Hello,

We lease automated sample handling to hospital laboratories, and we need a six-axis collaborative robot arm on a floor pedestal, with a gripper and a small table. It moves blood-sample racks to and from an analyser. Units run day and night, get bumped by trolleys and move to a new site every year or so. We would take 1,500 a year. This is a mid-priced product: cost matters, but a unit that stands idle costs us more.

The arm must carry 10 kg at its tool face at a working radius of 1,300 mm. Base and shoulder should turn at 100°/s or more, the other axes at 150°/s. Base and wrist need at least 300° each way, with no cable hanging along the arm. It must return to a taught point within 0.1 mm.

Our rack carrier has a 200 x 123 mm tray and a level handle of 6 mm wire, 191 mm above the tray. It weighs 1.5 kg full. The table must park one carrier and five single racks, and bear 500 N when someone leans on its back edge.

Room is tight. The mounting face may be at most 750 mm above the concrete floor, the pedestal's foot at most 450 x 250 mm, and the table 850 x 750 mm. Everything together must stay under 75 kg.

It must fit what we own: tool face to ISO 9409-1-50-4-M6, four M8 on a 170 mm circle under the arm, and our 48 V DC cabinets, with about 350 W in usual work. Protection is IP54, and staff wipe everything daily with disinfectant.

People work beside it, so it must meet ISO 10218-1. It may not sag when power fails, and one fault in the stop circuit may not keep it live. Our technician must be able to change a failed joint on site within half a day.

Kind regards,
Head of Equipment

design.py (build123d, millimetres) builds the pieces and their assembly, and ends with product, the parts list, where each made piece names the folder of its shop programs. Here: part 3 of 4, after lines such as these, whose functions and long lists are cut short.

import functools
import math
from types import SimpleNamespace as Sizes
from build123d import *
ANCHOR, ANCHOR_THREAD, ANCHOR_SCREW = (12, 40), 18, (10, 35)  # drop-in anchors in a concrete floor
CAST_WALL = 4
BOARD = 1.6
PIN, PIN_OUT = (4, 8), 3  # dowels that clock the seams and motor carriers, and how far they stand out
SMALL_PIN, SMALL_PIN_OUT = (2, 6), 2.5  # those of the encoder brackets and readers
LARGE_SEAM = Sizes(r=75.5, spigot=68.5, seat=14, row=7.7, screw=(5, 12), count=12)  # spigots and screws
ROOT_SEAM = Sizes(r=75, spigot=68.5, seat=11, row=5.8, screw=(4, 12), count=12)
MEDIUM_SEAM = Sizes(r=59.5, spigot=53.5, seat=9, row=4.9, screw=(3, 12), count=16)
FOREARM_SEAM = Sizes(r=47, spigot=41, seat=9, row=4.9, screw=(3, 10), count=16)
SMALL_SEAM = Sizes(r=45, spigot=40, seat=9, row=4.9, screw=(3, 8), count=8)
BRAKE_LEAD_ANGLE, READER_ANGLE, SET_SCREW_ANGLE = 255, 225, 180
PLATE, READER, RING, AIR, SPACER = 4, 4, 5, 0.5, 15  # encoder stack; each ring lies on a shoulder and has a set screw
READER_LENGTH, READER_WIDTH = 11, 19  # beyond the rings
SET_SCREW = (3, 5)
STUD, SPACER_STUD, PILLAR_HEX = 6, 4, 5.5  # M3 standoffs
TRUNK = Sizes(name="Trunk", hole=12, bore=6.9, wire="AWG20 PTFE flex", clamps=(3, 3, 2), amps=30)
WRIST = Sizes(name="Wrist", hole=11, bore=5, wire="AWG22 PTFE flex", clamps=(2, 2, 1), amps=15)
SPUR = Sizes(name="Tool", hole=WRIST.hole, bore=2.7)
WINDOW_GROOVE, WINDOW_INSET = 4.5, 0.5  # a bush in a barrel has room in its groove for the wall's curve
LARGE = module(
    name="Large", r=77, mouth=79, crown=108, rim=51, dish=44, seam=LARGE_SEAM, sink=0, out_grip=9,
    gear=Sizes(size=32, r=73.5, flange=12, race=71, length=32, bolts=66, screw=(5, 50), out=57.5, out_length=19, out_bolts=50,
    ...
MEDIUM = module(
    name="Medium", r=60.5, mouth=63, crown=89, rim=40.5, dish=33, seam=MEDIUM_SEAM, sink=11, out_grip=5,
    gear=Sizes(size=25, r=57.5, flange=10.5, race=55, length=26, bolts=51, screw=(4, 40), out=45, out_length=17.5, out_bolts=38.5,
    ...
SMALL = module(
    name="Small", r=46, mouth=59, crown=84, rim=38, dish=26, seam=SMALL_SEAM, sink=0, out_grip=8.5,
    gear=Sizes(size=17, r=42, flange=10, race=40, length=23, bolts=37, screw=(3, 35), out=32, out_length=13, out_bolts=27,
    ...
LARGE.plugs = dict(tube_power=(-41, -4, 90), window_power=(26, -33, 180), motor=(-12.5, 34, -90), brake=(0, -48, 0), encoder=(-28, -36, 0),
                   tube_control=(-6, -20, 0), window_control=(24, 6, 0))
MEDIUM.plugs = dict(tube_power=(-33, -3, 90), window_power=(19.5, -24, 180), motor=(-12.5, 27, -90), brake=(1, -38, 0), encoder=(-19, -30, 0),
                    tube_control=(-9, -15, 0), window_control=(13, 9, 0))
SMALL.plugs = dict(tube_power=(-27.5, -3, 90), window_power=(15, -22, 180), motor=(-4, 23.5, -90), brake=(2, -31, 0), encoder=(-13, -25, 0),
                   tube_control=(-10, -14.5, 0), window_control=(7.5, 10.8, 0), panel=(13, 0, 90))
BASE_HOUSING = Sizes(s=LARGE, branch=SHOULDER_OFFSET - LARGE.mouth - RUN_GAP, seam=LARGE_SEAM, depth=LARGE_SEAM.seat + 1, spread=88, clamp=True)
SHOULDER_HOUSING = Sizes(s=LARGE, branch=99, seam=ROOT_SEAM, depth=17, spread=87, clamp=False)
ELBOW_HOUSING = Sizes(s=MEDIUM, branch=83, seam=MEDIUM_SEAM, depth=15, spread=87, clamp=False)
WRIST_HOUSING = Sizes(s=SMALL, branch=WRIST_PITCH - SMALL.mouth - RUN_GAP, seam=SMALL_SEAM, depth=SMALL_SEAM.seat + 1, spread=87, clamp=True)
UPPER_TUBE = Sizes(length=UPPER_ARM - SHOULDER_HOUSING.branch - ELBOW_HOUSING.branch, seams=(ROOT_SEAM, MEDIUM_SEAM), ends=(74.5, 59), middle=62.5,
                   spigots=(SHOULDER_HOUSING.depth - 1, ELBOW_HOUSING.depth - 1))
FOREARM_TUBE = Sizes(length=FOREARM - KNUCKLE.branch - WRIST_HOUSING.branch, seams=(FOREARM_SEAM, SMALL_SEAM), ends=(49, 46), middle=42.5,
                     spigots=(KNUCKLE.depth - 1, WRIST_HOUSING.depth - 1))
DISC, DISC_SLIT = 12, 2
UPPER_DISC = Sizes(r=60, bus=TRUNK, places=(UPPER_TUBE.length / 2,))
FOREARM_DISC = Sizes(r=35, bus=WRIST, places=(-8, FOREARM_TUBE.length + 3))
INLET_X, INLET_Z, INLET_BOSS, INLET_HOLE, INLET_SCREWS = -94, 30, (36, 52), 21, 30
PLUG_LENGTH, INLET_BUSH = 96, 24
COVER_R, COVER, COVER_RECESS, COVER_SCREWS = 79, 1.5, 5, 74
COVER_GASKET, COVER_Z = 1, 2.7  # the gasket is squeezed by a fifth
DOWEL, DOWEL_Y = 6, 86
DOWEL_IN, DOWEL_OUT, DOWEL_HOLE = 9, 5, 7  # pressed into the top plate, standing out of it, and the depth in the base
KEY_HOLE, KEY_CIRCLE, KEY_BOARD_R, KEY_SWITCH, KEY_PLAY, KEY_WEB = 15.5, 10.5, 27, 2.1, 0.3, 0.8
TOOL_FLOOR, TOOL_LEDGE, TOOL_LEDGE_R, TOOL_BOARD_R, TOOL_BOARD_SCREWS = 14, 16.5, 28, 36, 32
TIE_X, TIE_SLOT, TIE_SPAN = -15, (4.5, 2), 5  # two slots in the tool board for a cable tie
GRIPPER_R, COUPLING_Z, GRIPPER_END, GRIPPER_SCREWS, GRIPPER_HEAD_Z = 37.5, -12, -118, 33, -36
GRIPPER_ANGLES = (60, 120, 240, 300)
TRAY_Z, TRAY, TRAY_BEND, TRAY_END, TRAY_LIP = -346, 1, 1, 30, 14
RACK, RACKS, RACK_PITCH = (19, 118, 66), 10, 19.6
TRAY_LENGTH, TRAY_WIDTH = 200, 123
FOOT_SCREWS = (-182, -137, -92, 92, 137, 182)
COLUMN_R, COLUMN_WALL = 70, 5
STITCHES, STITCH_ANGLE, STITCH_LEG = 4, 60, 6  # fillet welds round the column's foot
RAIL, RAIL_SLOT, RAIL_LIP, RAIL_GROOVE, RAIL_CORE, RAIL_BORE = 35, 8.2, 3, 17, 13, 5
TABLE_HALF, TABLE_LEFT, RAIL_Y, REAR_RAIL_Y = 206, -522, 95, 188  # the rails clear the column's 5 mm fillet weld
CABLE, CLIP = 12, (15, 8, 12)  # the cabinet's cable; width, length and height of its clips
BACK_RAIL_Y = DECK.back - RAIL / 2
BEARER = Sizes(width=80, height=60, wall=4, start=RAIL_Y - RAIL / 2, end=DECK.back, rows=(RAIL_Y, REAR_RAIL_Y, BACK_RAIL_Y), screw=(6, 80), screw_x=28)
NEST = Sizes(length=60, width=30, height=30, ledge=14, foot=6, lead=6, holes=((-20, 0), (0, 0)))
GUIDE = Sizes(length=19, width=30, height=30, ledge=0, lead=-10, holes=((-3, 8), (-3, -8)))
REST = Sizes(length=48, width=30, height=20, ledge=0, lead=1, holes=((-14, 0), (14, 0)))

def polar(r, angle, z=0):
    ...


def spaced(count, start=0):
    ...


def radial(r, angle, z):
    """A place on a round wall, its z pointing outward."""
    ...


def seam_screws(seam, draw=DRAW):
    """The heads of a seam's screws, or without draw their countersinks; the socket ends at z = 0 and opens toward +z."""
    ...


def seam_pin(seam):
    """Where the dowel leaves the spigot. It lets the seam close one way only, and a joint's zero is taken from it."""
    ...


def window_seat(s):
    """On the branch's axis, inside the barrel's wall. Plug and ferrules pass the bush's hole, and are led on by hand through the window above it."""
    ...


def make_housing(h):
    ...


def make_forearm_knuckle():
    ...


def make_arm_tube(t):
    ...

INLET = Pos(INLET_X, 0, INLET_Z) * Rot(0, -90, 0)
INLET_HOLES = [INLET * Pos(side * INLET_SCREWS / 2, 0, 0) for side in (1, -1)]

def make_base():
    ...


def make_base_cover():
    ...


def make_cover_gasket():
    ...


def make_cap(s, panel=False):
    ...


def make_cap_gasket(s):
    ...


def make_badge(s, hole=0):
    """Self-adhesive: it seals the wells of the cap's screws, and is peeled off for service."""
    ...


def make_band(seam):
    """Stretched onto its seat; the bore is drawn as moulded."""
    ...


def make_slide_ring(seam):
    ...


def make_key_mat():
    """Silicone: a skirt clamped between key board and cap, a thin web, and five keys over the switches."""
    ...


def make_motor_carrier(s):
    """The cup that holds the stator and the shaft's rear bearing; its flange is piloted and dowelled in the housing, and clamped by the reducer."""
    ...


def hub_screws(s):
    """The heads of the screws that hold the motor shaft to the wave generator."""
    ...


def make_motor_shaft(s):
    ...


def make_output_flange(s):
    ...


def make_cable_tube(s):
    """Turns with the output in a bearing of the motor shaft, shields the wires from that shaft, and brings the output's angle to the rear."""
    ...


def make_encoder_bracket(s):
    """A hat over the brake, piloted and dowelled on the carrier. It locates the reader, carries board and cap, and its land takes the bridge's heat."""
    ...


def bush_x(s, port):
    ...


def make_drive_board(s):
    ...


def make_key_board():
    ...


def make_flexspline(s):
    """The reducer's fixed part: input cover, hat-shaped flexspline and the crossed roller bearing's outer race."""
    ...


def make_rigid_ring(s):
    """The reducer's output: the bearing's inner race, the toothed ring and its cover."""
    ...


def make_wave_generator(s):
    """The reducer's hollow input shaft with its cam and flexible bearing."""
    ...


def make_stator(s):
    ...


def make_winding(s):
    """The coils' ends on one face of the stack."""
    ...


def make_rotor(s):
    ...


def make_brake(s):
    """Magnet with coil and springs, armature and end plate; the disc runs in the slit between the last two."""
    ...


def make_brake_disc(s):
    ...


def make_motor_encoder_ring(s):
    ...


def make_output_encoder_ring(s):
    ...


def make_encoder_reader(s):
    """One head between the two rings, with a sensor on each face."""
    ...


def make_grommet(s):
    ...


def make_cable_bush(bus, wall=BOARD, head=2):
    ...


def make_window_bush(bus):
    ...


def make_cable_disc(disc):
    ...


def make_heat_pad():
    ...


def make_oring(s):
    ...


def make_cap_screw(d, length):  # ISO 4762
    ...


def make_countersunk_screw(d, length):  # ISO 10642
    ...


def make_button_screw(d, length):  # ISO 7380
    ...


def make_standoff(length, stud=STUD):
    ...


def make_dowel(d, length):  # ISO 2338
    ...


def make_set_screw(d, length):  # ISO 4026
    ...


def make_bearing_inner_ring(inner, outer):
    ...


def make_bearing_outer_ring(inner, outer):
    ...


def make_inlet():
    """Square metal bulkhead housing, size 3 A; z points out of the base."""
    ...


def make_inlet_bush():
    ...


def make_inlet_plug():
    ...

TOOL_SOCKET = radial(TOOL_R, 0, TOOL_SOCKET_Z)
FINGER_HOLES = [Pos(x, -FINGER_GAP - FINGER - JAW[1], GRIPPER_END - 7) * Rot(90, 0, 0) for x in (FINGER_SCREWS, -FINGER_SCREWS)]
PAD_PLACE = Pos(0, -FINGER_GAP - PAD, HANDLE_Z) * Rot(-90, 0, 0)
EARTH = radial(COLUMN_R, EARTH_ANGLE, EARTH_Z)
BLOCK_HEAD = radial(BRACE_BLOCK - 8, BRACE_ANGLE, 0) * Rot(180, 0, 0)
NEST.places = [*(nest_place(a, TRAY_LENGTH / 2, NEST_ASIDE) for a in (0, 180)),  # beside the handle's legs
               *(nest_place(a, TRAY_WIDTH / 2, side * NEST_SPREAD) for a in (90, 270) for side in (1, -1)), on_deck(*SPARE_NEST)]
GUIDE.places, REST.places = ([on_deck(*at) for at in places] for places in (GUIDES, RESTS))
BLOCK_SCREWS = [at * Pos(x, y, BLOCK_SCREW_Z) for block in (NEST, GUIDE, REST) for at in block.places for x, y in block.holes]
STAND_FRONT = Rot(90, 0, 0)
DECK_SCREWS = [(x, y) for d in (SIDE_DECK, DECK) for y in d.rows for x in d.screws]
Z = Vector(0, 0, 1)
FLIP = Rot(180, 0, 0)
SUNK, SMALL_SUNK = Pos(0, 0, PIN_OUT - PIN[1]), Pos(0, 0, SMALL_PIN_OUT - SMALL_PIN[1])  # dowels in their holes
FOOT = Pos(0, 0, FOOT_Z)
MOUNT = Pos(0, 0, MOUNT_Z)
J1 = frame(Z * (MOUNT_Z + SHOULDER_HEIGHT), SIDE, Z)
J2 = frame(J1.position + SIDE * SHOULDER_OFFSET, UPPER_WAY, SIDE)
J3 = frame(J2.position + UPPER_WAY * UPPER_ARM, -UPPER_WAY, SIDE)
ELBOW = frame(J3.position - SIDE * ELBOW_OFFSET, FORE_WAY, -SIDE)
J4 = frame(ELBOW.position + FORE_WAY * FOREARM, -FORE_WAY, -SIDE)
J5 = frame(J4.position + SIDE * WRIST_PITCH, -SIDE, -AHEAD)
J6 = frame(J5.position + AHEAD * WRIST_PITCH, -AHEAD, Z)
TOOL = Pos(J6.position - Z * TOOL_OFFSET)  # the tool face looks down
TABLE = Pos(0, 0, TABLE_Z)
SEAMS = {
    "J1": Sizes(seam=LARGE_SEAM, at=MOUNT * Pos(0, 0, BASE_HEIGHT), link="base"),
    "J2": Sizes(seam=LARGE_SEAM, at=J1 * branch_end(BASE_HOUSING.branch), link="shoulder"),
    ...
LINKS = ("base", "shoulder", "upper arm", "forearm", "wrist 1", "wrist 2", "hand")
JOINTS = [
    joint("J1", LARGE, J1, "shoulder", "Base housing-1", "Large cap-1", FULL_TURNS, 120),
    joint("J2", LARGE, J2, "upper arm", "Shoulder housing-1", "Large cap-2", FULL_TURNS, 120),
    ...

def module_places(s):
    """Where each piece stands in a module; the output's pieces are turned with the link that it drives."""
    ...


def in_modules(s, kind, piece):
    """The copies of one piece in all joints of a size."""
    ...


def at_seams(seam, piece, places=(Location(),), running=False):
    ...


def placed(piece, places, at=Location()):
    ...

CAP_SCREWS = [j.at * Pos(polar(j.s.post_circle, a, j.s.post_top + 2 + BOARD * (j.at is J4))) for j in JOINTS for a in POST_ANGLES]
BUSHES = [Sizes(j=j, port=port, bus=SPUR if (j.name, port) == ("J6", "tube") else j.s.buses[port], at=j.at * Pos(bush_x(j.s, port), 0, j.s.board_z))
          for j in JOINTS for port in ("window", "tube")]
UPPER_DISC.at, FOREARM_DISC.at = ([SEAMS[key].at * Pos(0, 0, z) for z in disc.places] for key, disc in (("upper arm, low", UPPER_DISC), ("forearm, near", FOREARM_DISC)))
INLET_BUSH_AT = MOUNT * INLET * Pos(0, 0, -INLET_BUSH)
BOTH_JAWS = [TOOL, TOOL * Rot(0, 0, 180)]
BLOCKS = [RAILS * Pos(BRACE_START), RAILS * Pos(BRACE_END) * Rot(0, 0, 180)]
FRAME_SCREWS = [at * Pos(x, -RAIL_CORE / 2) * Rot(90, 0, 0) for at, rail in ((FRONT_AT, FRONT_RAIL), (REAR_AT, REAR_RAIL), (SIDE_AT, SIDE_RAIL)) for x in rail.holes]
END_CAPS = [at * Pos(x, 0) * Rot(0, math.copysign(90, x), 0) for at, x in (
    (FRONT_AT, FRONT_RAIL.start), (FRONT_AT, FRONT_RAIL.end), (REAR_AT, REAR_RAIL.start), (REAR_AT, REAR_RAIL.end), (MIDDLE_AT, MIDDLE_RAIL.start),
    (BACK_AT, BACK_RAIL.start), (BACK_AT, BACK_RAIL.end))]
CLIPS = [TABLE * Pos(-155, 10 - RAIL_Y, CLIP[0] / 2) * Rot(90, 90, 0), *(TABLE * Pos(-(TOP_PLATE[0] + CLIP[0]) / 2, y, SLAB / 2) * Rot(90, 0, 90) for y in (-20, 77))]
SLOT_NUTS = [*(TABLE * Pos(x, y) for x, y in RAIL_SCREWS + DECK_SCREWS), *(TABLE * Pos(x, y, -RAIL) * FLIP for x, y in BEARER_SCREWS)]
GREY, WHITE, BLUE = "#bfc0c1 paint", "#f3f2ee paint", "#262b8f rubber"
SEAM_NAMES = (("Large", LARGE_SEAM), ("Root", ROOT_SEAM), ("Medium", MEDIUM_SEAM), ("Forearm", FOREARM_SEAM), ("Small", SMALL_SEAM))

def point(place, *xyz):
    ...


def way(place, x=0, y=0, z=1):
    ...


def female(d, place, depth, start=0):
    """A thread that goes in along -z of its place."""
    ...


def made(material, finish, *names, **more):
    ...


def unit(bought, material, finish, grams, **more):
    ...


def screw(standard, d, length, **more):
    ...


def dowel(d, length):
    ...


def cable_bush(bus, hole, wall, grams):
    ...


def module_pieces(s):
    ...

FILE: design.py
def all_pieces():
    gripper = "parallel servo gripper, motor with rack and pinion behind a self-locking worm, 24 V 1 A, 130 N, stroke 50, RS-485, with coupling"
    pieces = {
        **made("aluminium A356", GREY, "Base", "Base housing", "Shoulder housing", "Elbow housing", "Upper arm"),
        **made("aluminium A356", WHITE, "Forearm knuckle", "Forearm", "Wrist housing"),
        **made("ABS", "#f3f2ee plastic", "Large cap", "Medium cap", "Large badge", "Medium badge"),
        **made("ABS", "#b4b5b4 plastic", "Small cap", "Panel cap", "Small badge"),
        **made("PC", "#e4e4e2 plastic", "Light ring"),
        **made("silicone", "#dcdcda rubber", "Key mat", "Cover gasket"),
        **made("rubber NBR", "black rubber", "Finger pad"),
        **made("FR4", "green", "Key board", "Tool board"),
        **made("aluminium 5052-H32", "aluminium", "Base cover"),
        **made("aluminium 6061-T6", "aluminium", "Tool flange", "Finger", "Foot", "Column", "Top plate", "Deck", "Side deck", "Brace block"),
        **made("aluminium 6061-T6", "aluminium", "Deck bar", "Short deck bar", "Back deck bar", "Deck bearer", "Bearer strap"),
        **made("foam", "#3a3a3a rubber", "Upper arm cable disc", "Forearm cable disc"),
        **made("aluminium 6063-T6", "aluminium", "Front rail", "Middle rail", "Rear rail", "Side rail", "Brace rail", "Back rail", "Rack stand"),
        **made("stainless steel 304", "stainless steel", "Stand front"),
        **made("acetal (POM)", "#3fb877 plastic", "Nest", "Guide", "Rest"),
        "Handle": unit("carrier for ten sample racks", "stainless steel 304", "stainless steel", 125, prop=True),
        "Tray": unit("carrier for ten sample racks", "stainless steel 304", "stainless steel", 285, prop=True),
        "Rack": unit("five-place sample rack", "PP", "#c9c8c4 plastic", 40, prop=True),
        "Sample tube": unit("sample tube 13 x 100 with cap", "PET", "clear", 6, prop=True),
        "Gripper coupling": unit(gripper, "aluminium", "black paint", 130,
                                 threads=[female(4, Pos(polar(GRIPPER_SCREWS, a, COUPLING_Z)) * FLIP, 8) for a in GRIPPER_ANGLES]),
        "Gripper": unit(gripper, "aluminium", "black paint", 810),
        "Gripper pinion": unit(gripper, "steel", "steel", 20),
        "Gripper jaw": unit(gripper, "aluminium", "aluminium", 20),
        "Inlet": unit("heavy-duty connector size 3 A, bulkhead housing, 3 power contacts of 40 A, 4 signal contacts and earth, 60 V", "zinc", "#8d9091 paint", 45),
        "Inlet plug": unit("heavy-duty connector size 3 A, hood with spring latch and gland M20, 3 power contacts of 40 A, 4 signal contacts and earth, 60 V", "zinc", "#9c9b99 paint", 90),
        "Inlet bush": cable_bush(TRUNK, INLET_HOLE, 4, 1.6),
        **{f"{bus.name} cable bush": cable_bush(bus, bus.hole, BOARD, 0.5) for bus in (TRUNK, WRIST, SPUR)},
        **{f"{bus.name} window bush": cable_bush(bus, bus.hole, WINDOW_GROOVE, 0.6) for bus in (TRUNK, WRIST)},
        "Tool socket": unit("circular connector M8 A, 8 pins, panel, 30 V, 1.5 A", "brass", "nickel", 5,
                            threads=[{**female(8, Pos(0, 0, z), length), "male": True, "pitch": 1} for z, length in ((0, 8), (7, 5))]),
        "Tool plug": unit("circular connector plug M8 A, 8 pins, angled, with coupling nut, 30 V, 1.5 A", "PA6", "black plastic", 7,
                          threads=[{**female(8, Pos(0, 0, 7), 5), "pitch": 1}]),
        "Cable clip": unit(f"self-adhesive cable clip for {CABLE} mm", "PA6", "black plastic", 1),
        "End cap": unit("end cap for slotted profile 35 x 35", "PA6", "black plastic", 4),
        "Slot nut": unit("slot nut for profile 35, slot 8, M6, steel", "steel", "zinc steel", 5, threads=[female(6, Location(), RAIL_LIP + 4, 1)]),
        "Column weld": unit("TIG filler rod ER5356, as laid", "aluminium 5356", "aluminium", 3.6),
        "Anchor": unit("drop-in anchor M10, {} x {}".format(*ANCHOR), "steel", "zinc steel", 23, threads=[female(ANCHOR_SCREW[0], Location(), ANCHOR_THREAD)]),
        "Anchor screw": screw(10642, *ANCHOR_SCREW, finish="zinc steel"), "Base bolt": screw(4762, 8, 30), "Base washer": {"bought": "ISO7089 M8"},
        "Base dowel": dowel(DOWEL, DOWEL_IN + DOWEL_OUT), "Tool dowel": dowel(DOWEL, 12), "Seam pin": dowel(*PIN),
        "Cover screw": screw(7380, 3, 8), "Inlet screw": screw(4762, 3, 10), "Cap screw": screw(7380, 3, 8), "Tool board screw": screw(4762, 3, 6),
        "Coupling screw": screw(4762, 6, 14), "Gripper screw": screw(4762, 4, 30, finish="stainless steel"),
        "Finger screw": screw(4762, 4, 16, finish="stainless steel"), "Rail screw": screw(4762, 6, 18), "Deck screw": screw(10642, 6, 30),
        "Frame screw": screw(7380, 6, 35), "Brace screw": screw(4762, 6, 20), "Nest screw": screw(4762, 4, 20), "Earth screw": screw(4762, 5, 6),
        "Stand screw": screw(10642, 4, 20), "Front screw": screw(10642, 3, 8, finish="stainless steel"), "Bearer screw": screw(4762, *BEARER.screw),
    }
    for name, seam in SEAM_NAMES:
        pieces |= {**made("rubber NBR", BLUE, f"{name} band"), f"{name} seam screw": screw(10642, *seam.screw)}
    for s in (LARGE, MEDIUM, SMALL):
        pieces |= module_pieces(s)
    return pieces


# ================================================================ Bodies, joins and order of assembly
def many(name, count, after=0):
    return [f"{name}-{after + k + 1}" for k in range(count)]


def copies(j, *kinds):
    """The names of one joint's copies of these pieces."""
    before = sum(other.s is j.s for other in JOINTS[:int(j.name[1]) - 1])
    counts = {kind: len(places) for role in module_places(j.s).values() for kind, places in role.items()} | {"slide ring": 1}
    return [name for kind in kinds for name in many(f"{j.s.name} {kind}", counts[kind], before * counts[kind])]


def one(j, kind):
    return copies(j, kind)[0]


def seam_copies(key):
    """A seam's band and its screws."""
    seam = SEAMS[key].seam
    name = next(name for name, other in SEAM_NAMES if other is seam)
    before = [k for k, e in SEAMS.items() if e.seam is seam].index(key)
    return f"{name} band-{before + 1}", many(f"{name} seam screw", seam.count, before * seam.count)


BADGES = ("Large badge-1", "Large badge-2", "Medium badge-1", "Light ring-1", "Small badge-1", "Small badge-2")
SEAM_PINS = dict(zip(SEAMS, many("Seam pin", len(SEAMS))))
TUBE_SEAMS = {"upper arm, low": "Upper arm-1", "upper arm, high": "Upper arm-1", "forearm, near": "Forearm-1", "forearm, far": "Forearm-1"}
ANCHORS, ANCHOR_SCREWS = (many(name, len(FOOT_SCREWS)) for name in ("Anchor", "Anchor screw"))
JAWS = ("front jaw", "rear jaw")
CARRIER = ["Handle-1", "Tray-1", *many("Rack", RACKS), *many("Sample tube", 2)]


WINDOW_BUSHES = {"J1": "Trunk window bush-1", "J5": "Wrist window bush-1", "J6": "Wrist window bush-2"}
UPPER_DISC.names, FOREARM_DISC.names = many("Upper arm cable disc", 1), many("Forearm cable disc", 2)


def board_bush(j, port):
    return next(bush for bush in BUSHES if bush.j is j and bush.port == port)


def bush_name(j, port):
    bush = board_bush(j, port)
    alike = [other for other in BUSHES if other.bus is bush.bus]
    return f"{bush.bus.name} cable bush-{[other is bush for other in alike].index(True) + 1}"


def bushes(j):
    """A joint's bushes, and what each is pressed into."""
    return {bush_name(j, port): one(j, "drive board") for port in j.s.buses} | ({WINDOW_BUSHES[j.name]: j.housing} if j.name in WINDOW_BUSHES else {})

def all_bodies():
    bodies = {link: [] for link in LINKS}
    for k, j in enumerate(JOINTS):
        roles = module_places(j.s)
        bodies[j.link] += [j.housing, j.cap, BADGES[k], *many("Cap screw", 3, 3 * k), *bushes(j), *copies(j, *roles["case"])]
        bodies[j.out_link] += copies(j, "slide ring", *roles["output"], *roles["tail"])
        bodies[f"{j.name} rotor"] = copies(j, *roles["rotor"])
    for key, e in SEAMS.items():
        band, screws = seam_copies(key)
        bodies[e.link] += [band, SEAM_PINS[key], *screws]
    bodies["upper arm"] += ["Upper arm-1", *UPPER_DISC.names]
    bodies["forearm"] += ["Forearm knuckle-1", "Forearm-1", *FOREARM_DISC.names, "Key board-1", "Key mat-1"]
    bodies["hand"] += ["Tool flange-1", "Tool board-1", *many("Tool board screw", 3), "Tool socket-1", "Tool plug-1", "Tool dowel-1",
                       "Gripper coupling-1", *many("Coupling screw", 4), "Gripper-1", *many("Gripper screw", 4), *CARRIER]
    bodies["pinion"] = ["Gripper pinion-1"]
    for k, jaw in enumerate(JAWS):
        bodies[jaw] = [f"Gripper jaw-{k + 1}", f"Finger-{k + 1}", f"Finger pad-{k + 1}", *many("Finger screw", 2, 2 * k)]
    return bodies


def all_joins():
    # Inside the joints "glue" is retaining compound, on badges and clips adhesive film; every screw of the arm takes thread locker
    # No seam is bonded: the spigots are greased, and each joint comes off as a module once a band and its screws are out.
    # The screws' cones seat without play; peak torque shears an M3 with 0.6 kN and an M4 or M5 with 1.1 kN, a fifth of what they bear
    # The plug's "snap" is a spring lever that is swung over two pegs; the bushes' "press" is rubber that springs into its hole
    joins = [["Column-1", "Foot-1", "weld"], ["Top plate-1", "Column-1", "weld"], ["Handle-1", "Tray-1", "weld"],
             *([bead, "Column-1", "weld"] for bead in many("Column weld", STITCHES)),
             ["Inlet bush-1", "Base-1", "press"], ["Inlet plug-1", "Inlet-1", "snap"], ["Tool dowel-1", "Tool flange-1", "press"],
             *([pin, "Top plate-1", "press"] for pin in many("Base dowel", 2)), *([rack, "Tray-1", "rests"] for rack in many("Rack", RACKS)),
             *([f"Sample tube-{k + 1}", f"Rack-{RACKS - 1 + k}", "rests"] for k in range(2)),
             *([cap, f"{rail} rail-1", "press"] for cap, rail in zip(many("End cap", len(END_CAPS)), ("Front", "Front", "Rear", "Rear", "Middle", "Back", "Back"))),
             *([name, tube, "press"] for disc, tube in ((UPPER_DISC, "Upper arm-1"), (FOREARM_DISC, "Forearm-1")) for name in disc.names),
             *([SEAM_PINS[key], tube, "press"] for key, tube in TUBE_SEAMS.items()),
             *([clip, on, "glue"] for clip, on in zip(many("Cable clip", 3), ("Front rail-1", "Top plate-1", "Top plate-1"))),
             *([pad, finger, "glue"] for pad, finger in zip(many("Finger pad", 2), many("Finger", 2)))]
    for j, badge in zip(JOINTS, BADGES):
        joins += [[name, one(j, b), how] for a, b, how in (
            ("stator", "motor carrier", "glue"), ("rotor", "motor shaft", "glue"), ("cable tube", "output flange", "press"),
            ("tube bearing outer ring", "motor shaft", "glue"), ("bearing inner ring", "motor shaft", "press"),
            ("bracket pin", "motor carrier", "press"), ("reader pin", "encoder bracket", "press"), ("thermal pad", "encoder bracket", "glue")) for name in copies(j, a)]
        joins += [[grommet, on, "press"] for grommet, on in zip(copies(j, "grommet"), copies(j, "cable tube", "output flange"))]
        joins += [[one(j, "carrier pin"), j.housing, "press"], [SEAM_PINS[j.name], one(j, "output flange"), "press"], [badge, j.cap, "glue"]]
        joins += [[bush, seat, "press"] for bush, seat in bushes(j).items()]
    return joins


def put(names, place=Location(), side=1, travel=60):
    return {"put": [names] if isinstance(names, str) else names, "from": way(place, z=side), "travel": travel}


def group(name, first, *steps):
    return {"group": name, "steps": [{"put": [first] if isinstance(first, str) else first}, *steps]}


def seam_steps(key, arrives, side):
    """A spigot (side 1) or a socket (-1) arrives and is screwed fast."""
    e, (band, screws) = SEAMS[key], seam_copies(key)
    # A band is a closed ring: it waits stretched on its link, and is rolled over the screws
    return [put(arrives, e.at, side), *(put(name, e.at * head, travel=e.seam.screw[1] + 3) for name, head in zip(screws, seam_screws(e.seam))),
            {"put": [band], "in_place": "opened"}]


def bush_step(j, port):
    """The slit bush is closed round the threaded bus, and pressed into the board."""
    return put(bush_name(j, port), j.at, travel=30)


def pin_step(key):
    return put(SEAM_PINS[key], SEAMS[key].at * seam_pin(SEAMS[key].seam), travel=20)


def module_steps(j):
    """One joint, built on the bench. Carrier, then drive go in from the output side: the housing's bore leads the reducer before the rotor reaches the stator.
    Brake, encoders and board come from the cap side, and all comes apart the same way. The zero is stored with the flange's dowel in line with the branch.
    Where a joint is to turn in the branch, its bus is laid through window and board and clamped while the branch is open; the long end hangs out of it."""
    def rear(*kinds):
        return put(copies(j, *kinds), j.at, 1, 150)

    def front(*kinds):
        return put(copies(j, *kinds), j.at, -1, 150)

    n, grommets, side = j.name, copies(j, "grommet"), j.at * radial(0, SET_SCREW_ANGLE, 0)
    clamps = [put(WINDOW_BUSHES[n], j.at * window_seat(j.s), travel=50), bush_step(j, "window")] if n in WINDOW_BUSHES else []
    return [
        group(f"{n} shaft", one(j, "motor shaft"), rear("rotor"), front("tube bearing inner ring", "tube bearing outer ring")),
        group(f"{n} motor", one(j, "motor carrier"), rear("bracket pin"), front("stator", "winding")),
        group(f"{n} drive", copies(j, "flexspline", "rigid ring", "wave generator"), put(f"@{n} shaft", j.at),
              *(put(name, j.at * head, travel=100) for name, head in zip(copies(j, "shaft screw"), hub_screws(j.s))),
              rear("bearing inner ring", "bearing outer ring")),
        group(f"{n} output", one(j, "output flange"), pin_step(n), rear("slide ring"), rear("cable tube"), put(grommets[1], j.at, -1)),
        group(f"{n} reader", one(j, "encoder bracket"), rear("reader pin"), rear("encoder reader"), rear("reader screw"), rear("board spacer", "thermal pad")),
        group(n, j.housing, front("carrier pin"), put(f"@{n} motor", j.at, -1, 160), front("O-ring"), put(f"@{n} drive", j.at, -1, 160), front("gear screw"),
              put(f"@{n} output", j.at, -1, 180), front("output screw"), rear("brake", "brake disc"), rear("brake screw"),
              rear("motor encoder ring"), put(one(j, "motor ring screw"), side, travel=15), put(f"@{n} reader", j.at, 1, 100), rear("bracket screw"),
              rear("output encoder ring"), put(one(j, "output ring screw"), side, travel=15), put(grommets[0], j.at), rear("drive board"), rear("cap post"), *clamps),
    ]


def all_steps():
    steps = [step for j in JOINTS for step in module_steps(j)]
    steps += [
        group("brace", "Brace rail-1", *(put(name, at * BLOCK_HEAD) for kind in ("Brace block", "Brace screw") for name, at in zip(many(kind, 2), BLOCKS))),
        group("base", "Base-1", put("Inlet-1", INLET), put(many("Inlet screw", 2), INLET), put("Inlet bush-1", INLET, -1),
              put("Cover gasket-1", side=-1), put("Base cover-1", side=-1), put(many("Cover screw", 4), side=-1)),
        group("tool", "Tool flange-1", put("Tool board-1"), put(many("Tool board screw", 3)), put("Tool socket-1", TOOL_SOCKET)),
        group("carrier", ["Tray-1", "Handle-1"], {"put": many("Rack", RACKS), "path": [[0, 0, 2 * TRAY_END], [0, -TRAY_LENGTH, 0]]}, put(many("Sample tube", 2), travel=200)),
        group("upper arm", "Upper arm-1", pin_step("upper arm, low"), pin_step("upper arm, high"), put(UPPER_DISC.names, UPPER_DISC.at[0], -1, 250)),
        group("forearm", "Forearm-1", pin_step("forearm, near"), pin_step("forearm, far"), *map(put, FOREARM_DISC.names, FOREARM_DISC.at, (-1, 1)),
              *seam_steps("forearm, near", "Forearm knuckle-1", -1)),
        *(group(f"finger {k}", f"Finger-{k}", put(f"Finger pad-{k}", jaw * PAD_PLACE)) for k, jaw in enumerate(BOTH_JAWS, 1)),
        group("stand", "Rack stand-1", put("Stand front-1", STAND_FRONT), put(many("Front screw", 2), STAND_FRONT)),
        group("pedestal", "Foot-1", put("Column-1"), put(many("Column weld", STITCHES)), put("Top plate-1")),  # welded and machined in the shop, then anchored
        {"put": ANCHORS}, put("@pedestal"), put(ANCHOR_SCREWS), put("Earth screw-1", EARTH),
    ]
    for rail, y in (("Front rail", -RAIL_Y), ("Middle rail", RAIL_Y), ("Rear rail", REAR_RAIL_Y), ("Back rail", BACK_RAIL_Y)):
        nuts = [name for name, at in zip(many("Slot nut", len(SLOT_NUTS)), SLOT_NUTS) if math.isclose(at.position.Y, y)]
        steps.append(group(rail, f"{rail}-1", {"put": nuts, "from": [1, 0, 0], "travel": TABLE_HALF - TABLE_LEFT}))
    steps += [put(["@Front rail", "@Middle rail"], side=-1), put(many("Rail screw", 4)), put("Side rail-1"),
              *(put(name, Rot(-90, 0, 0)) for name in ("@brace", "@Rear rail")),
              *(put(name, at) for name, at in zip(many("Frame screw", 5) + many("End cap", 5), FRAME_SCREWS + END_CAPS)), put(many("Rail screw", 2, 4)),
              put("Deck bearer-1", side=-1), put(many("Bearer strap", 2), side=-1), put(many("Bearer screw", 4), side=-1, travel=100),
              put("@Back rail"), put("Bearer strap-3", side=-1), put(many("Bearer screw", 2, 4), side=-1, travel=100), *map(put, many("End cap", 2, 5), END_CAPS[5:]),
              *(put(name, at * Rot(-90, 0, 0)) for name, at in zip(many("Cable clip", 3), CLIPS)),
              put(["Deck bar-1", "Short deck bar-1", "Back deck bar-1"]), put(["Deck-1", "Side deck-1"]), put(many("Deck screw", len(DECK_SCREWS))),
              put("@stand"), put(many("Stand screw", 2)),
              *(put(many(name, len(b.places))) for name, b in (("Nest", NEST), ("Guide", GUIDE), ("Rest", REST))), put(many("Nest screw", len(BLOCK_SCREWS))),
              put(many("Base dowel", 2)), put("@base"), put(many("Base washer", 4), travel=120), put(many("Base bolt", 4), travel=120)]
    j1, j2, j3, j4, j5, j6 = JOINTS
    # At each seam one end of a bus hangs free. It is drawn through the hollow shaft or window as the seam closes, and gets its bush and plugs under the open cap
    for key, arrives, side, j, port in (("J1", "@J1", 1, j1, "tube"), ("J2", "@J2", 1, j2, "tube"), ("upper arm, low", "@upper arm", 1, j2, "window"),
                                        ("upper arm, high", "@J3", -1, j3, "window"), ("J3", "@forearm", -1, j3, "tube"), ("forearm, far", "@J4", -1, j4, "window"),
                                        ("J4", "@J5", -1, j4, "tube"), ("J5", "@J6", -1, j5, "tube"), ("J6", "@tool", -1, j6, "tube")):
        steps += [*seam_steps(key, arrives, side), bush_step(j, port)]
    steps += [put("Key board-1", J4), put("Key mat-1", J4)]
    for k, j in enumerate(JOINTS):
        steps += [put(names, j.at, travel=120) for names in (one(j, "cap gasket"), j.cap, many("Cap screw", 3, 3 * k), BADGES[k])]
    steps += [put(names, side=-1, travel=140) for names in ("Tool dowel-1", "Gripper coupling-1", many("Coupling screw", 4),
                                                             ["Gripper-1", "Gripper pinion-1", *many("Gripper jaw", 2)], many("Gripper screw", 4), "@finger 2")]
    steps += [put(many("Finger screw", 2, 2), BOTH_JAWS[1] * FINGER_HOLES[0]), put("@carrier", FINGER_HOLES[0], travel=150),
              {"put": ["@finger 1"], "from": [-1, 0, 0], "travel": 50}, put(many("Finger screw", 2), FINGER_HOLES[0]),
              put("Tool plug-1", TOOL_SOCKET), put("Inlet plug-1", INLET)]
    return steps


# ================================================================ Wiring
# Three rails come from the control cabinet through the inlet, and go from drive board to drive board with GND, earth and the CAN pair.
# +48V, 30 A: the motors' bridges only. At rated torque and full speed J1 or J2 takes 25 A, J3 19 A and the wrist 12 A; no such lift lasts 3 s.
#   The cabinet holds the sum to 30 A lasting and 60 A for 3 s, behind a slow 30 A fuse. Six wires a pole take 5 A each, and 6 A if one breaks.
# +48VW, 15 A: the wrist's share, behind a plug-in 15 A fuse on the board of J3; four wires a pole take 3.8 A each, and 5 A if one breaks.
# +48VS, 1.1 A: the brakes' coils, and through a step-down converter on each board the gate drivers' +12V, 0.1 A. No motor can feed it.
# +48VL, 0.9 A: step-down converters for +3V3, 0.3 A (controllers, encoders, key board) and the tool's +24V. It stays on in a stop. These two have 2 A fuses in the cabinet.
# +24V, 1 A: on the tool board, cut off at 1.2 A and behind a 1.1 A self-resetting fuse; with RS-485 through the tool socket to the gripper. The socket also has two inputs and two outputs.
# The stop button has two channels that need no software, and each alone takes away the torque and lets the spring brakes fall in. Two switches lie in series with each coil.
#   A safety relay opens +48VS: gates and coils lose their supply, and the first switch opens. A contactor opens +48V: under 40 V a comparator opens the second.
#   +48VL and +48VS lie at opposite ends of each plug. Each controller reads both switched rails, so one that stays live in a stop bars the restart.
#   The cabinet's braking resistor stays on the arm's side of the contactor, and each board has a suppressor.
# Earth reaches each housing through its board's plated holes, spacers and bracket; the pedestal has a lead of its own.
# Sockets of each drive board: J1 and J2 power, J3 the motor (three half bridges), J4 the brake (two low-side switches), J5 both encoders, J6 and J7 control.
#   The small board also has J8 for the keys, which only the fourth joint uses. The motors' amps are lasting ones; their peaks are 35, 25 and 8.4 A.
# Twin ferrules and latched plugs pass every bore, so each bus is made and tested whole; its slit bushes are closed round it after it is threaded.
# In a joint the bus is one bundle of loose wires, gripped on the axis at both ends, with slack for a turn each way; elsewhere it is clamped and lies in braid.
#   A turn over the length along the axis is 1950 degrees a metre in J1 and J2 (AWG20 bears 2547), 2780 in J4 and J5 (AWG22: 2990) and 2650 in J6 (AWG24: 3438).
LARGE.leads = Sizes(phase="AWG12 PTFE", pitch=3, amps=23,  # with the free lengths
                    free=dict(motor=75, brake=80, encoder=60, tube_power=55, window_power=54, tube_control=47, window_control=50, window=80))
MEDIUM.leads = Sizes(phase="AWG14 PTFE", pitch=2.5, amps=17,
                     free=dict(motor=65, brake=70, encoder=55, tube_power=43, window_power=42, tube_control=40, window_control=40))
SMALL.leads = Sizes(phase="AWG22 PTFE", pitch=1.2, amps=3.6,
                    free=dict(motor=60, brake=70, encoder=50, tube_power=35, window_power=35, tube_control=35, window_control=35, window=60))
POWER = (("+48V", "red", "1"), ("GND", "black", "2"), ("PE", "green-yellow", "PE"))  # net, colour, contact of the inlet
CONTROL = (("+48VL", "orange", "4", 0.9), ("CANH", "white", "5", 0.05), ("CANL", "blue", "6", 0.05), ("+48VS", "yellow", "7", 1.1))  # and amps
CONTROL_WIRE = "AWG24 PTFE flex"  # CANH and CANL are twisted as a pair, except where a joint wrings them
TWIN = 2  # wires in each ferrule
TOOL_CORES = (("A", "white", 0.05), ("B", "brown", 0.05), ("DI2", "green", 0.01), ("DI1", "yellow", 0.01),
              ("+24V", "grey", 1.2), ("DO2", "pink", 0.5), ("DO1", "blue", 0.5), ("GND", "red", 1.2))  # pins 1 to 8 of the M8: net, colour, amps


def harness(name, after, ends, *runs, **more):
    return {"name": name, "after": after, "ends": dict(zip("abc", ends)), "runs": list(runs), **more}


def wires(nets, size, colours, amps, first=1):
    return [[net, f"a.{pin}", f"b.{pin}", f"{size} {colour}", amps] for pin, (net, colour) in enumerate(zip(nets.split(), colours.split()), first)]


def socket(j, plug, **more):
    return {"board": one(j, "drive board"), "ref": f"J{list(j.s.plugs).index(plug) + 1}", **more}


def screw_terminal(j, plug):
    return socket(j, plug, out=way(j.at, *polar(1, j.s.plugs[plug][2] - 90)))


def terminal(on, by, place, **more):
    """The wires leave along z of the place, and stand in a row along its y."""
    return {"on": on, "by": by, "at": point(place), "out": way(place), "row": way(place, 0, 1, 0), **more}


def hold(by, place, **more):
    return {"by": by, "at": point(place), "along": way(place), **more}


def grip(by, place):
    """A slit bush or disc, which holds the bus from its own step on."""
    return hold(by, place, after=by)


def over(j, foot, plug, height):
    """Half way from this place on the board to a socket."""
    return point(j.at, (foot + Vector(*j.s.plugs[plug][:2])) / 2 + Z * (j.s.board_z + BOARD + height))


def arch(j, angle, plug, height):
    """Up through the board's notch at this angle, and over to a socket."""
    foot = polar(j.s.board - 1.5, angle)
    return [j.s.leads.free[plug], point(j.at, foot + Z * (j.s.board_z + BOARD)), over(j, foot, plug, height)]


def joint_leads(j):
    s, leads, after = j.s, j.s.leads, copies(j, "cap post")[-1]
    coils = terminal(one(j, "winding"), "lead", j.at * Rot(0, 0, s.lead_angle) * Pos(s.lead_r, 0, s.stack_top + s.motor.winding), pitch=leads.pitch)
    coil = terminal(one(j, "brake"), "lead", j.at * radial(s.brake.r, BRAKE_LEAD_ANGLE, s.back_z + 5), pitch=1.2)
    reader = terminal(one(j, "encoder reader"), "JST SH 6", j.at * radial(s.ring + READER_LENGTH, READER_ANGLE, s.reader_z + READER / 2), after=one(j, "reader screw"))
    return [
        harness(f"{j.name} motor", after, (coils, screw_terminal(j, "motor")),
                ["a", leads.free["motor"], *(point(j.at, polar(r, s.lead_angle, z)) for r, z in ((s.lead_r, s.back_z), (s.board - 2, s.board_z))), "b"],
                wires=wires("U V W", leads.phase, "red yellow blue", leads.amps)),
        harness(f"{j.name} brake", after, (coil, socket(j, "brake")), ["a", *arch(j, BRAKE_LEAD_ANGLE, "brake", 15), "b"],
                wires=wires("+48VS BRAKE", "AWG26 PTFE", "red black", round(48 / s.brake.ohms, 2))),
        harness(f"{j.name} encoders", after, (reader, socket(j, "encoder")), ["a", *arch(j, READER_ANGLE, "encoder", 14), "b"],
                wires=wires("+3V3 GND SCK MISO CS1 CS2", "AWG30 PTFE", "red black yellow green white blue", 0.1)),
    ]


def clamp_row(bus):
    """The pole of each clamp of a power terminal."""
    return [pole for pole, count in zip(POWER, bus.clamps) for _ in range(count)]


def bus_end(j, port, side):
    """At a drive board: from the terminal and the control socket over to the bush."""
    bush, plugs = board_bush(j, port), {f"{side} {part}": f"{port}_{part}" for part in ("power", "control")}
    return Sizes(ends={name: end(j, plug) | {"after": bush_name(j, port)} for (name, plug), end in zip(plugs.items(), (screw_terminal, socket))},
                 bush=grip(bush_name(j, port), bush.at * Pos(0, 0, 1.3)), inlet=False,
                 tails=[[name, j.s.leads.free[plug], over(j, Vector(bush_x(j.s, port), 0), plug, 0.7 * j.s.post), side] for name, plug in plugs.items()])


def inlet_end():
    contacts = terminal("Inlet-1", "lead", MOUNT * INLET * Pos(0, 0, -8) * FLIP * Rot(0, 0, 90), pitch=2)
    return Sizes(ends={"inlet": contacts}, bush=grip("Inlet bush-1", INLET_BUSH_AT), inlet=True, tails=[["inlet", 16, "far"]])


def bus_harness(name, after, bus, near, far, *runs, holds={}, plus="+48V"):
    """Power and control in one bundle, between two boards or from the inlet."""
    power = [[net.replace("+48V", plus), f"near power.{k}", f"inlet.{pin}" if far.inlet else f"far power.{k}", f"{bus.wire} {colour}", bus.amps / TWIN / bus.clamps[0] * (net != "PE")]
             for k, (net, colour, pin) in enumerate(clamp_row(bus), 1) for _ in range(TWIN)]
    control = [[net, f"near control.{k}", f"inlet.{pin}" if far.inlet else f"far control.{k}", f"{CONTROL_WIRE} {colour}", amps] for k, (net, colour, pin, amps) in enumerate(CONTROL, 1)]
    return {"name": name, "after": after, "ends": near.ends | far.ends, "holds": {"near": near.bush, "far": far.bush, **holds},
            "runs": [*near.tails, *runs, *far.tails], "wires": power + control}


def down_the_shaft(j):
    return [point(j.at, 0, 0, z) for z in (j.s.tube_top - 15, j.s.tube_z)]


def in_window(j):
    return point(j.at, j.s.r - CAST_WALL, 0, sum(j.s.window[1:]) / 2)


def braided(*via):
    return {"via": list(via), "cover": "braid"}


def joint_bus(name, j, on, length):
    """Down the hollow shaft of j to the clamp in the housing that it turns in, and up to the board there."""
    s, bus = on.s, on.s.buses["window"]
    beside = [point(on.at, s.carrier + bus.bore / 2 + 1.5, 0, z) for z in (10, s.back_z)]
    return bus_harness(name, copies(on, "cap post")[-1], bus, bus_end(j, "tube", "near"), bus_end(on, "window", "far"),
                       ["near", length, "clamp"], braided("clamp", s.leads.free["window"], *beside, "far"),
                       holds={"clamp": grip(WINDOW_BUSHES[on.name], on.at * window_seat(s) * Pos(0, 0, WINDOW_GROOVE / 2))})


def link_buses():
    """The buses of base, upper arm and forearm are laid on the bench, while these are open at both ends."""
    j1, j2, j3, j4 = JOINTS[:4]
    upper, fore = ({f"disc {k}": grip(name, at) for k, (name, at) in enumerate(zip(disc.names, disc.at), 1)} for disc in (UPPER_DISC, FOREARM_DISC))
    return [
        bus_harness("Base", "Inlet-1", TRUNK, bus_end(j1, "tube", "near"), inlet_end(), ["near", 268, *down_the_shaft(j1), point(MOUNT, -25, 0, INLET_Z + 5), "far"]),
        bus_harness("Upper arm", SEAM_PINS["upper arm, high"], TRUNK, bus_end(j2, "window", "near"), bus_end(j3, "window", "far"),
                    braided("near", 294, in_window(j2), "disc 1"), braided("disc 1", 286, in_window(j3), "far"), holds=upper),
        bus_harness("Forearm", SEAM_PINS["forearm, far"], WRIST, bus_end(j3, "tube", "near"), bus_end(j4, "window", "far"),
                    ["near", 231, *down_the_shaft(j3), point(ELBOW, 12, 0, -8), "disc 1"], braided("disc 1", 442, "disc 2"), braided("disc 2", 71, in_window(j4), "far"),
                    holds=fore, plus="+48VW>+48V"),
    ]


def tool_spur():
    """Five thin loose wires through J6, plugged and tied down on the tool board before the flange goes on."""
    j, tie = JOINTS[5], TOOL * radial(TIE_X, 0, TOOL_LEDGE + BOARD + SPUR.bore / 2)
    near = bus_end(j, "tube", "near")
    cores = (("+48VL", "control.1", "orange", 0.7), ("GND", "power.3", "black", 0.7), ("PE", "power.5", "green-yellow", 0),
             ("CANH", "control.2", "white", 0.05), ("CANL", "control.3", "blue", 0.05))
    return {"name": "Tool spur", "after": "Tool socket-1", "ends": near.ends | {"tool": {"board": "Tool board-1", "ref": "J1"}},
            "holds": {"near": near.bush, "far": {"tie": "Tool board-1", "at": point(tie), "along": way(tie)}},
            "runs": [*near.tails, ["near", 156, *down_the_shaft(j), "far"], ["far", 34, point(TOOL, -24, 9, TOOL_LEDGE + 14), "tool"]],
            "wires": [[net, f"near {start}", f"tool.{k}", f"{CONTROL_WIRE} {colour}", amps] for k, (net, start, colour, amps) in enumerate(cores, 1)]}


def down_the_column(angle, d):
    """Two tapes behind the column, and the end on the floor that goes on to the cabinet."""
    at = polar(COLUMN_R + d / 2, angle)
    return ({name: hold("tape", FOOT * Pos(at + Z * z), on="Column-1") for name, z in (("high", 420), ("low", 110))},
            {"by": "open", "at": point(FOOT, at.X + 12, 260, d / 2), "out": [0, -1, 0]})


def cabinet_cable():
    tapes, end = down_the_column(90, CABLE)
    plug = terminal("Inlet-1", "heavy-duty", MOUNT * INLET * Pos(0, 0, PLUG_LENGTH), drawn="Inlet plug-1", amps=40, mm2=10)
    cores = [[net, pin, pin, f"{colour} 6 mm2", TRUNK.amps * (net != "PE")] for net, colour, pin in POWER]
    cores += [[net, pin, pin, f"{colour} 0.34 mm2", amps] for net, colour, pin, amps in CONTROL]  # a screened star quad
    return harness("Cabinet", "Inlet plug-1", (plug, end),
                   ["a", 174, point(TABLE, -230, -44, 30), "clip 1", 98, "clip 2", 97, "clip 3", 320, point(TABLE, -92, 136, -35), point(TABLE, -50, 110, -125),
                    "high", 311, "low", 250, point(FOOT, 5, 120, 32), "b"],
                   holds=tapes | {f"clip {k}": hold(f"Cable clip-{k}", at) for k, at in enumerate(CLIPS, 1)},
                   cables=[{"kind": "3x6 + 4x0.34 screened robot cable", "d": CABLE, "from": "a", "to": "b", "cores": cores}])


def earth_lead():
    tapes, end = down_the_column(100, 5)
    ring = {"on": "Column-1", "by": "ring M5", "at": point(FOOT * EARTH), "out": [0, 0, 1], "row": way(EARTH)}
    return harness("Earth", "Top plate-1", (ring, end),
                   ["a", 200, point(FOOT, -72, 28, 500), point(FOOT, -45, 62, 515), "high", 311, "low", 255, point(FOOT, -10, 115, 28), "b"],
                   holds=tapes, wires=wires("PE", "2.5 mm2", "green-yellow", 0))


def all_harnesses():
    j1, j2, _, j4, j5, j6 = JOINTS
    socket_at = TOOL * TOOL_SOCKET
    return [
        *(lead for j in JOINTS for lead in joint_leads(j)),
        *link_buses(),
        joint_bus("Shoulder", j2, j1, 191),
        joint_bus("Wrist 1", j4, j5, 136),
        joint_bus("Wrist 2", j5, j6, 136),
        tool_spur(),
        harness("Keys", "Key board-1", (socket(JOINTS[3], "panel"), {"board": "Key board-1", "ref": "J1"}), ["a", 30, "b"],
                wires=wires("+3V3 GND SCL SDA", "AWG30 silicone", "red black yellow green", 0.05)),
        harness("Tool socket", "Tool socket-1", ({"board": "Tool board-1", "ref": "J2"}, terminal("Tool socket-1", "lead", socket_at * Pos(0, 0, -8) * FLIP, pitch=0.9)), ["a", 34, "b"],
                wires=[[net, f"a.{k}", f"b.{k}", f"AWG26 PTFE {colour}", amps] for k, (net, colour, amps) in enumerate(TOOL_CORES, 1)]),
        harness("Gripper", "Tool plug-1", (terminal("Tool socket-1", "M8 8", socket_at * Pos(14, 0, 13) * Rot(0, 90, 0), drawn="Tool plug-1"),
                                           terminal("Gripper coupling-1", "mould", TOOL * radial(GRIPPER_R, 65, COUPLING_Z + 4))), ["a", 88, point(TOOL, 52, 30, -13), "b"],
                cables=[{"kind": "4x0.14 robot cable", "d": 4, "from": "a", "to": "b",
                         "cores": [[net, str(k), str(k), colour, amps] for k, (net, colour, amps) in enumerate(TOOL_CORES, 1) if net[0] != "D"]}]),
        cabinet_cable(),
        earth_lead(),
    ]


if __name__ == "__main__":
    assembly = Compound(children=[
        MOUNT * make_base(),  # Base-1
        J1 * make_housing(BASE_HOUSING),  # Base housing-1
        J2 * make_housing(SHOULDER_HOUSING),  # Shoulder housing-1
        SEAMS["upper arm, low"].at * make_arm_tube(UPPER_TUBE),  # Upper arm-1
        J3 * make_housing(ELBOW_HOUSING),  # Elbow housing-1
        ELBOW * make_forearm_knuckle(),  # Forearm knuckle-1
        SEAMS["forearm, near"].at * make_arm_tube(FOREARM_TUBE),  # Forearm-1
        *placed(make_housing(WRIST_HOUSING), (J4, J5, J6)),  # Wrist housing
        *placed(make_cap(LARGE), (J1, J2)),  # Large cap
        J3 * make_cap(MEDIUM),  # Medium cap-1
        J4 * make_cap(SMALL, panel=True),  # Panel cap-1
        *placed(make_cap(SMALL), (J5, J6)),  # Small cap
        *placed(make_button_screw(3, 8), CAP_SCREWS),  # Cap screw
        *placed(Pos(0, 0, LARGE.dish_floor) * make_badge(LARGE), (J1, J2)),  # Large badge
        J3 * Pos(0, 0, MEDIUM.dish_floor) * make_badge(MEDIUM),  # Medium badge-1
        *placed(Pos(0, 0, SMALL.dish_floor) * make_badge(SMALL), (J5, J6)),  # Small badge
        J4 * Pos(0, 0, SMALL.dish_floor) * make_badge(SMALL, KEY_HOLE),  # Light ring-1
        J4 * make_key_mat(),  # Key mat-1
        J4 * Pos(0, 0, SMALL.post_top) * make_key_board(),  # Key board-1
        *at_seams(LARGE_SEAM, make_band(LARGE_SEAM)),  # Large band
        *at_seams(LARGE_SEAM, make_countersunk_screw(*LARGE_SEAM.screw), seam_screws(LARGE_SEAM)),  # Large seam screw
        *at_seams(LARGE_SEAM, make_slide_ring(LARGE_SEAM), running=True),  # Large slide ring
        *at_seams(ROOT_SEAM, make_band(ROOT_SEAM)),  # Root band
        *at_seams(ROOT_SEAM, make_countersunk_screw(*ROOT_SEAM.screw), seam_screws(ROOT_SEAM)),  # Root seam screw
        *at_seams(MEDIUM_SEAM, make_band(MEDIUM_SEAM)),  # Medium band
        *at_seams(MEDIUM_SEAM, make_countersunk_screw(*MEDIUM_SEAM.screw), seam_screws(MEDIUM_SEAM)),  # Medium seam screw
        *at_seams(MEDIUM_SEAM, make_slide_ring(MEDIUM_SEAM), running=True),  # Medium slide ring
        *at_seams(FOREARM_SEAM, make_band(FOREARM_SEAM)),  # Forearm band
        *at_seams(FOREARM_SEAM, make_countersunk_screw(*FOREARM_SEAM.screw), seam_screws(FOREARM_SEAM)),  # Forearm seam screw
        *at_seams(SMALL_SEAM, make_band(SMALL_SEAM)),  # Small band
        *at_seams(SMALL_SEAM, make_countersunk_screw(*SMALL_SEAM.screw), seam_screws(SMALL_SEAM)),  # Small seam screw
        *at_seams(SMALL_SEAM, make_slide_ring(SMALL_SEAM), running=True),  # Small slide ring
        *in_modules(LARGE, "flexspline", make_flexspline(LARGE)),  # Large flexspline
        *in_modules(LARGE, "rigid ring", make_rigid_ring(LARGE)),  # Large rigid ring
        *in_modules(LARGE, "wave generator", make_wave_generator(LARGE)),  # Large wave generator
        *in_modules(LARGE, "gear screw", make_cap_screw(*LARGE.gear.screw)),  # Large gear screw
        *in_modules(LARGE, "O-ring", make_oring(LARGE)),  # Large O-ring
        *in_modules(LARGE, "motor carrier", make_motor_carrier(LARGE)),  # Large motor carrier
        *in_modules(LARGE, "stator", make_stator(LARGE)),  # Large stator
        *in_modules(LARGE, "winding", make_winding(LARGE)),  # Large winding
        *in_modules(LARGE, "rotor", make_rotor(LARGE)),  # Large rotor
        *in_modules(LARGE, "motor shaft", make_motor_shaft(LARGE)),  # Large motor shaft
        *in_modules(LARGE, "shaft screw", make_cap_screw(*LARGE.hub_screw)),  # Large shaft screw
        *in_modules(LARGE, "bearing inner ring", make_bearing_inner_ring(LARGE.journal, LARGE.bearing)),  # Large bearing inner ring
        *in_modules(LARGE, "bearing outer ring", make_bearing_outer_ring(LARGE.journal, LARGE.bearing)),  # Large bearing outer ring

        *in_modules(LARGE, "tube bearing inner ring", make_bearing_inner_ring(*LARGE.tube_bearing)),  # Large tube bearing inner ring
        *in_modules(LARGE, "tube bearing outer ring", make_bearing_outer_ring(*LARGE.tube_bearing)),  # Large tube bearing outer ring
        *in_modules(LARGE, "output flange", make_output_flange(LARGE)),  # Large output flange
        *in_modules(LARGE, "output screw", make_cap_screw(*LARGE.gear.out_screw)),  # Large output screw
        *in_modules(LARGE, "cable tube", make_cable_tube(LARGE)),  # Large cable tube
        *in_modules(LARGE, "grommet", make_grommet(LARGE)),  # Large grommet
        *in_modules(LARGE, "brake", make_brake(LARGE)),  # Large brake
        *in_modules(LARGE, "brake disc", make_brake_disc(LARGE)),  # Large brake disc
        *in_modules(LARGE, "brake screw", make_cap_screw(*LARGE.brake.screw)),  # Large brake screw
        *in_modules(LARGE, "motor encoder ring", make_motor_encoder_ring(LARGE)),  # Large motor encoder ring
        *in_modules(LARGE, "output encoder ring", make_output_encoder_ring(LARGE)),  # Large output encoder ring
        *in_modules(LARGE, "encoder reader", make_encoder_reader(LARGE)),  # Large encoder reader
        *in_modules(LARGE, "reader screw", make_cap_screw(2.5, 8)),  # Large reader screw
        *in_modules(LARGE, "motor ring screw", make_set_screw(*SET_SCREW)),  # Large motor ring screw
        *in_modules(LARGE, "output ring screw", make_set_screw(*SET_SCREW)),  # Large output ring screw
        *in_modules(LARGE, "carrier pin", make_dowel(*PIN)),  # Large carrier pin
        *in_modules(LARGE, "bracket pin", make_dowel(*SMALL_PIN)),  # Large bracket pin
        *in_modules(LARGE, "reader pin", make_dowel(*SMALL_PIN)),  # Large reader pin
        *in_modules(LARGE, "encoder bracket", make_encoder_bracket(LARGE)),  # Large encoder bracket
        *in_modules(LARGE, "bracket screw", make_cap_screw(3, 8)),  # Large bracket screw
        *in_modules(LARGE, "thermal pad", make_heat_pad()),  # Large thermal pad
        *in_modules(LARGE, "board spacer", make_standoff(SPACER, SPACER_STUD)),  # Large board spacer
        *in_modules(LARGE, "drive board", make_drive_board(LARGE)),  # Large drive board
        *in_modules(LARGE, "cap post", make_standoff(LARGE.post)),  # Large cap post
        *in_modules(LARGE, "cap gasket", make_cap_gasket(LARGE)),  # Large cap gasket
        *in_modules(MEDIUM, "flexspline", make_flexspline(MEDIUM)),  # Medium flexspline
        *in_modules(MEDIUM, "rigid ring", make_rigid_ring(MEDIUM)),  # Medium rigid ring
        *in_modules(MEDIUM, "wave generator", make_wave_generator(MEDIUM)),  # Medium wave generator
        *in_modules(MEDIUM, "gear screw", make_cap_screw(*MEDIUM.gear.screw)),  # Medium gear screw
        *in_modules(MEDIUM, "O-ring", make_oring(MEDIUM)),  # Medium O-ring
        *in_modules(MEDIUM, "motor carrier", make_motor_carrier(MEDIUM)),  # Medium motor carrier
        *in_modules(MEDIUM, "stator", make_stator(MEDIUM)),  # Medium stator
        *in_modules(MEDIUM, "winding", make_winding(MEDIUM)),  # Medium winding
        *in_modules(MEDIUM, "rotor", make_rotor(MEDIUM)),  # Medium rotor
        *in_modules(MEDIUM, "motor shaft", make_motor_shaft(MEDIUM)),  # Medium motor shaft
        *in_modules(MEDIUM, "shaft screw", make_cap_screw(*MEDIUM.hub_screw)),  # Medium shaft screw
        *in_modules(MEDIUM, "bearing inner ring", make_bearing_inner_ring(MEDIUM.journal, MEDIUM.bearing)),  # Medium bearing inner ring
        *in_modules(MEDIUM, "bearing outer ring", make_bearing_outer_ring(MEDIUM.journal, MEDIUM.bearing)),  # Medium bearing outer ring
        *in_modules(MEDIUM, "tube bearing inner ring", make_bearing_inner_ring(*MEDIUM.tube_bearing)),  # Medium tube bearing inner ring
        *in_modules(MEDIUM, "tube bearing outer ring", make_bearing_outer_ring(*MEDIUM.tube_bearing)),  # Medium tube bearing outer ring
        *in_modules(MEDIUM, "output flange", make_output_flange(MEDIUM)),  # Medium output flange
        *in_modules(MEDIUM, "output screw", make_cap_screw(*MEDIUM.gear.out_screw)),  # Medium output screw
        *in_modules(MEDIUM, "cable tube", make_cable_tube(MEDIUM)),  # Medium cable tube
        *in_modules(MEDIUM, "grommet", make_grommet(MEDIUM)),  # Medium grommet
        *in_modules(MEDIUM, "brake", make_brake(MEDIUM)),  # Medium brake
        *in_modules(MEDIUM, "brake disc", make_brake_disc(MEDIUM)),  # Medium brake disc
        *in_modules(MEDIUM, "brake screw", make_cap_screw(*MEDIUM.brake.screw)),  # Medium brake screw
        *in_modules(MEDIUM, "motor encoder ring", make_motor_encoder_ring(MEDIUM)),  # Medium motor encoder ring
        *in_modules(MEDIUM, "output encoder ring", make_output_encoder_ring(MEDIUM)),  # Medium output encoder ring
        *in_modules(MEDIUM, "encoder reader", make_encoder_reader(MEDIUM)),  # Medium encoder reader
        *in_modules(MEDIUM, "reader screw", make_cap_screw(2.5, 8)),  # Medium reader screw
        *in_modules(MEDIUM, "motor ring screw", make_set_screw(*SET_SCREW)),  # Medium motor ring screw
        *in_modules(MEDIUM, "output ring screw", make_set_screw(*SET_SCREW)),  # Medium output ring screw
        *in_modules(MEDIUM, "carrier pin", make_dowel(*PIN)),  # Medium carrier pin
        *in_modules(MEDIUM, "bracket pin", make_dowel(*SMALL_PIN)),  # Medium bracket pin
        *in_modules(MEDIUM, "reader pin", make_dowel(*SMALL_PIN)),  # Medium reader pin
        *in_modules(MEDIUM, "encoder bracket", make_encoder_bracket(MEDIUM)),  # Medium encoder bracket
        *in_modules(MEDIUM, "bracket screw", make_cap_screw(3, 8)),  # Medium bracket screw
        *in_modules(MEDIUM, "thermal pad", make_heat_pad()),  # Medium thermal pad
        *in_modules(MEDIUM, "board spacer", make_standoff(SPACER, SPACER_STUD)),  # Medium board spacer
        *in_modules(MEDIUM, "drive board", make_drive_board(MEDIUM)),  # Medium drive board
        *in_modules(MEDIUM, "cap post", make_standoff(MEDIUM.post)),  # Medium cap post
        *in_modules(MEDIUM, "cap gasket", make_cap_gasket(MEDIUM)),  # Medium cap gasket
        *in_modules(SMALL, "flexspline", make_flexspline(SMALL)),  # Small flexspline
        *in_modules(SMALL, "rigid ring", make_rigid_ring(SMALL)),  # Small rigid ring
        *in_modules(SMALL, "wave generator", make_wave_generator(SMALL)),  # Small wave generator
        *in_modules(SMALL, "gear screw", make_cap_screw(*SMALL.gear.screw)),  # Small gear screw
        *in_modules(SMALL, "O-ring", make_oring(SMALL)),  # Small O-ring
        *in_modules(SMALL, "motor carrier", make_motor_carrier(SMALL)),  # Small motor carrier
        *in_modules(SMALL, "stator", make_stator(SMALL)),  # Small stator
        *in_modules(SMALL, "winding", make_winding(SMALL)),  # Small winding
        *in_modules(SMALL, "rotor", make_rotor(SMALL)),  # Small rotor
        *in_modules(SMALL, "motor shaft", make_motor_shaft(SMALL)),  # Small motor shaft
        *in_modules(SMALL, "shaft screw", make_cap_screw(*SMALL.hub_screw)),  # Small shaft screw
        *in_modules(SMALL, "bearing inner ring", make_bearing_inner_ring(SMALL.journal, SMALL.bearing)),  # Small bearing inner ring
        *in_modules(SMALL, "bearing outer ring", make_bearing_outer_ring(SMALL.journal, SMALL.bearing)),  # Small bearing outer ring
        *in_modules(SMALL, "tube bearing inner ring", make_bearing_inner_ring(*SMALL.tube_bearing)),  # Small tube bearing inner ring
        *in_modules(SMALL, "tube bearing outer ring", make_bearing_outer_ring(*SMALL.tube_bearing)),  # Small tube bearing outer ring
        *in_modules(SMALL, "output flange", make_output_flange(SMALL)),  # Small output flange
        *in_modules(SMALL, "output screw", make_cap_screw(*SMALL.gear.out_screw)),  # Small output screw
        *in_modules(SMALL, "cable tube", make_cable_tube(SMALL)),  # Small cable tube
        *in_modules(SMALL, "grommet", make_grommet(SMALL)),  # Small grommet
        *in_modules(SMALL, "brake", make_brake(SMALL)),  # Small brake
        *in_modules(SMALL, "brake disc", make_brake_disc(SMALL)),  # Small brake disc
        *in_modules(SMALL, "brake screw", make_cap_screw(*SMALL.brake.screw)),  # Small brake screw
        *in_modules(SMALL, "motor encoder ring", make_motor_encoder_ring(SMALL)),  # Small motor encoder ring
        *in_modules(SMALL, "output encoder ring", make_output_encoder_ring(SMALL)),  # Small output encoder ring
        *in_modules(SMALL, "encoder reader", make_encoder_reader(SMALL)),  # Small encoder reader
        *in_modules(SMALL, "reader screw", make_cap_screw(2.5, 8)),  # Small reader screw
        *in_modules(SMALL, "motor ring screw", make_set_screw(*SET_SCREW)),  # Small motor ring screw
        *in_modules(SMALL, "output ring screw", make_set_screw(*SET_SCREW)),  # Small output ring screw
        *in_modules(SMALL, "carrier pin", make_dowel(*PIN)),  # Small carrier pin
        *in_modules(SMALL, "bracket pin", make_dowel(*SMALL_PIN)),  # Small bracket pin
        *in_modules(SMALL, "reader pin", make_dowel(*SMALL_PIN)),  # Small reader pin
        *in_modules(SMALL, "encoder bracket", make_encoder_bracket(SMALL)),  # Small encoder bracket
        *in_modules(SMALL, "bracket screw", make_cap_screw(3, 8)),  # Small bracket screw
        *in_modules(SMALL, "board spacer", make_standoff(SPACER, SPACER_STUD)),  # Small board spacer
        *in_modules(SMALL, "drive board", make_drive_board(SMALL)),  # Small drive board
        *in_modules(SMALL, "cap post", make_standoff(SMALL.post)),  # Small cap post
        *in_modules(SMALL, "cap gasket", make_cap_gasket(SMALL)),  # Small cap gasket
        *placed(make_dowel(*PIN), [e.at * seam_pin(e.seam) * SUNK for e in SEAMS.values()]),  # Seam pin
        *placed(make_cable_bush(TRUNK), [bush.at for bush in BUSHES if bush.bus is TRUNK]),  # Trunk cable bush
        *placed(make_cable_bush(WRIST), [bush.at for bush in BUSHES if bush.bus is WRIST]),  # Wrist cable bush
        BUSHES[-1].at * make_cable_bush(SPUR),  # Tool cable bush-1
        J1 * window_seat(LARGE) * make_window_bush(TRUNK),  # Trunk window bush-1
        *placed(window_seat(SMALL) * make_window_bush(WRIST), (J5, J6)),  # Wrist window bush
        *placed(Pos(0, 0, -DISC / 2) * make_cable_disc(UPPER_DISC), UPPER_DISC.at),  # Upper arm cable disc
        *placed(Pos(0, 0, -DISC / 2) * make_cable_disc(FOREARM_DISC), FOREARM_DISC.at),  # Forearm cable disc
        INLET_BUSH_AT * make_inlet_bush(),  # Inlet bush-1
        MOUNT * Pos(0, 0, COVER_Z + COVER) * make_cover_gasket(),  # Cover gasket-1
        MOUNT * make_base_cover(),  # Base cover-1
        *placed(make_button_screw(3, 8), [Pos(polar(COVER_SCREWS, a, COVER_Z)) * FLIP for a in spaced(4, 20)], MOUNT),  # Cover screw
        MOUNT * INLET * make_inlet(),  # Inlet-1
        *placed(Pos(0, 0, 4) * make_cap_screw(3, 10), INLET_HOLES, MOUNT),  # Inlet screw
        MOUNT * INLET * make_inlet_plug(),  # Inlet plug-1
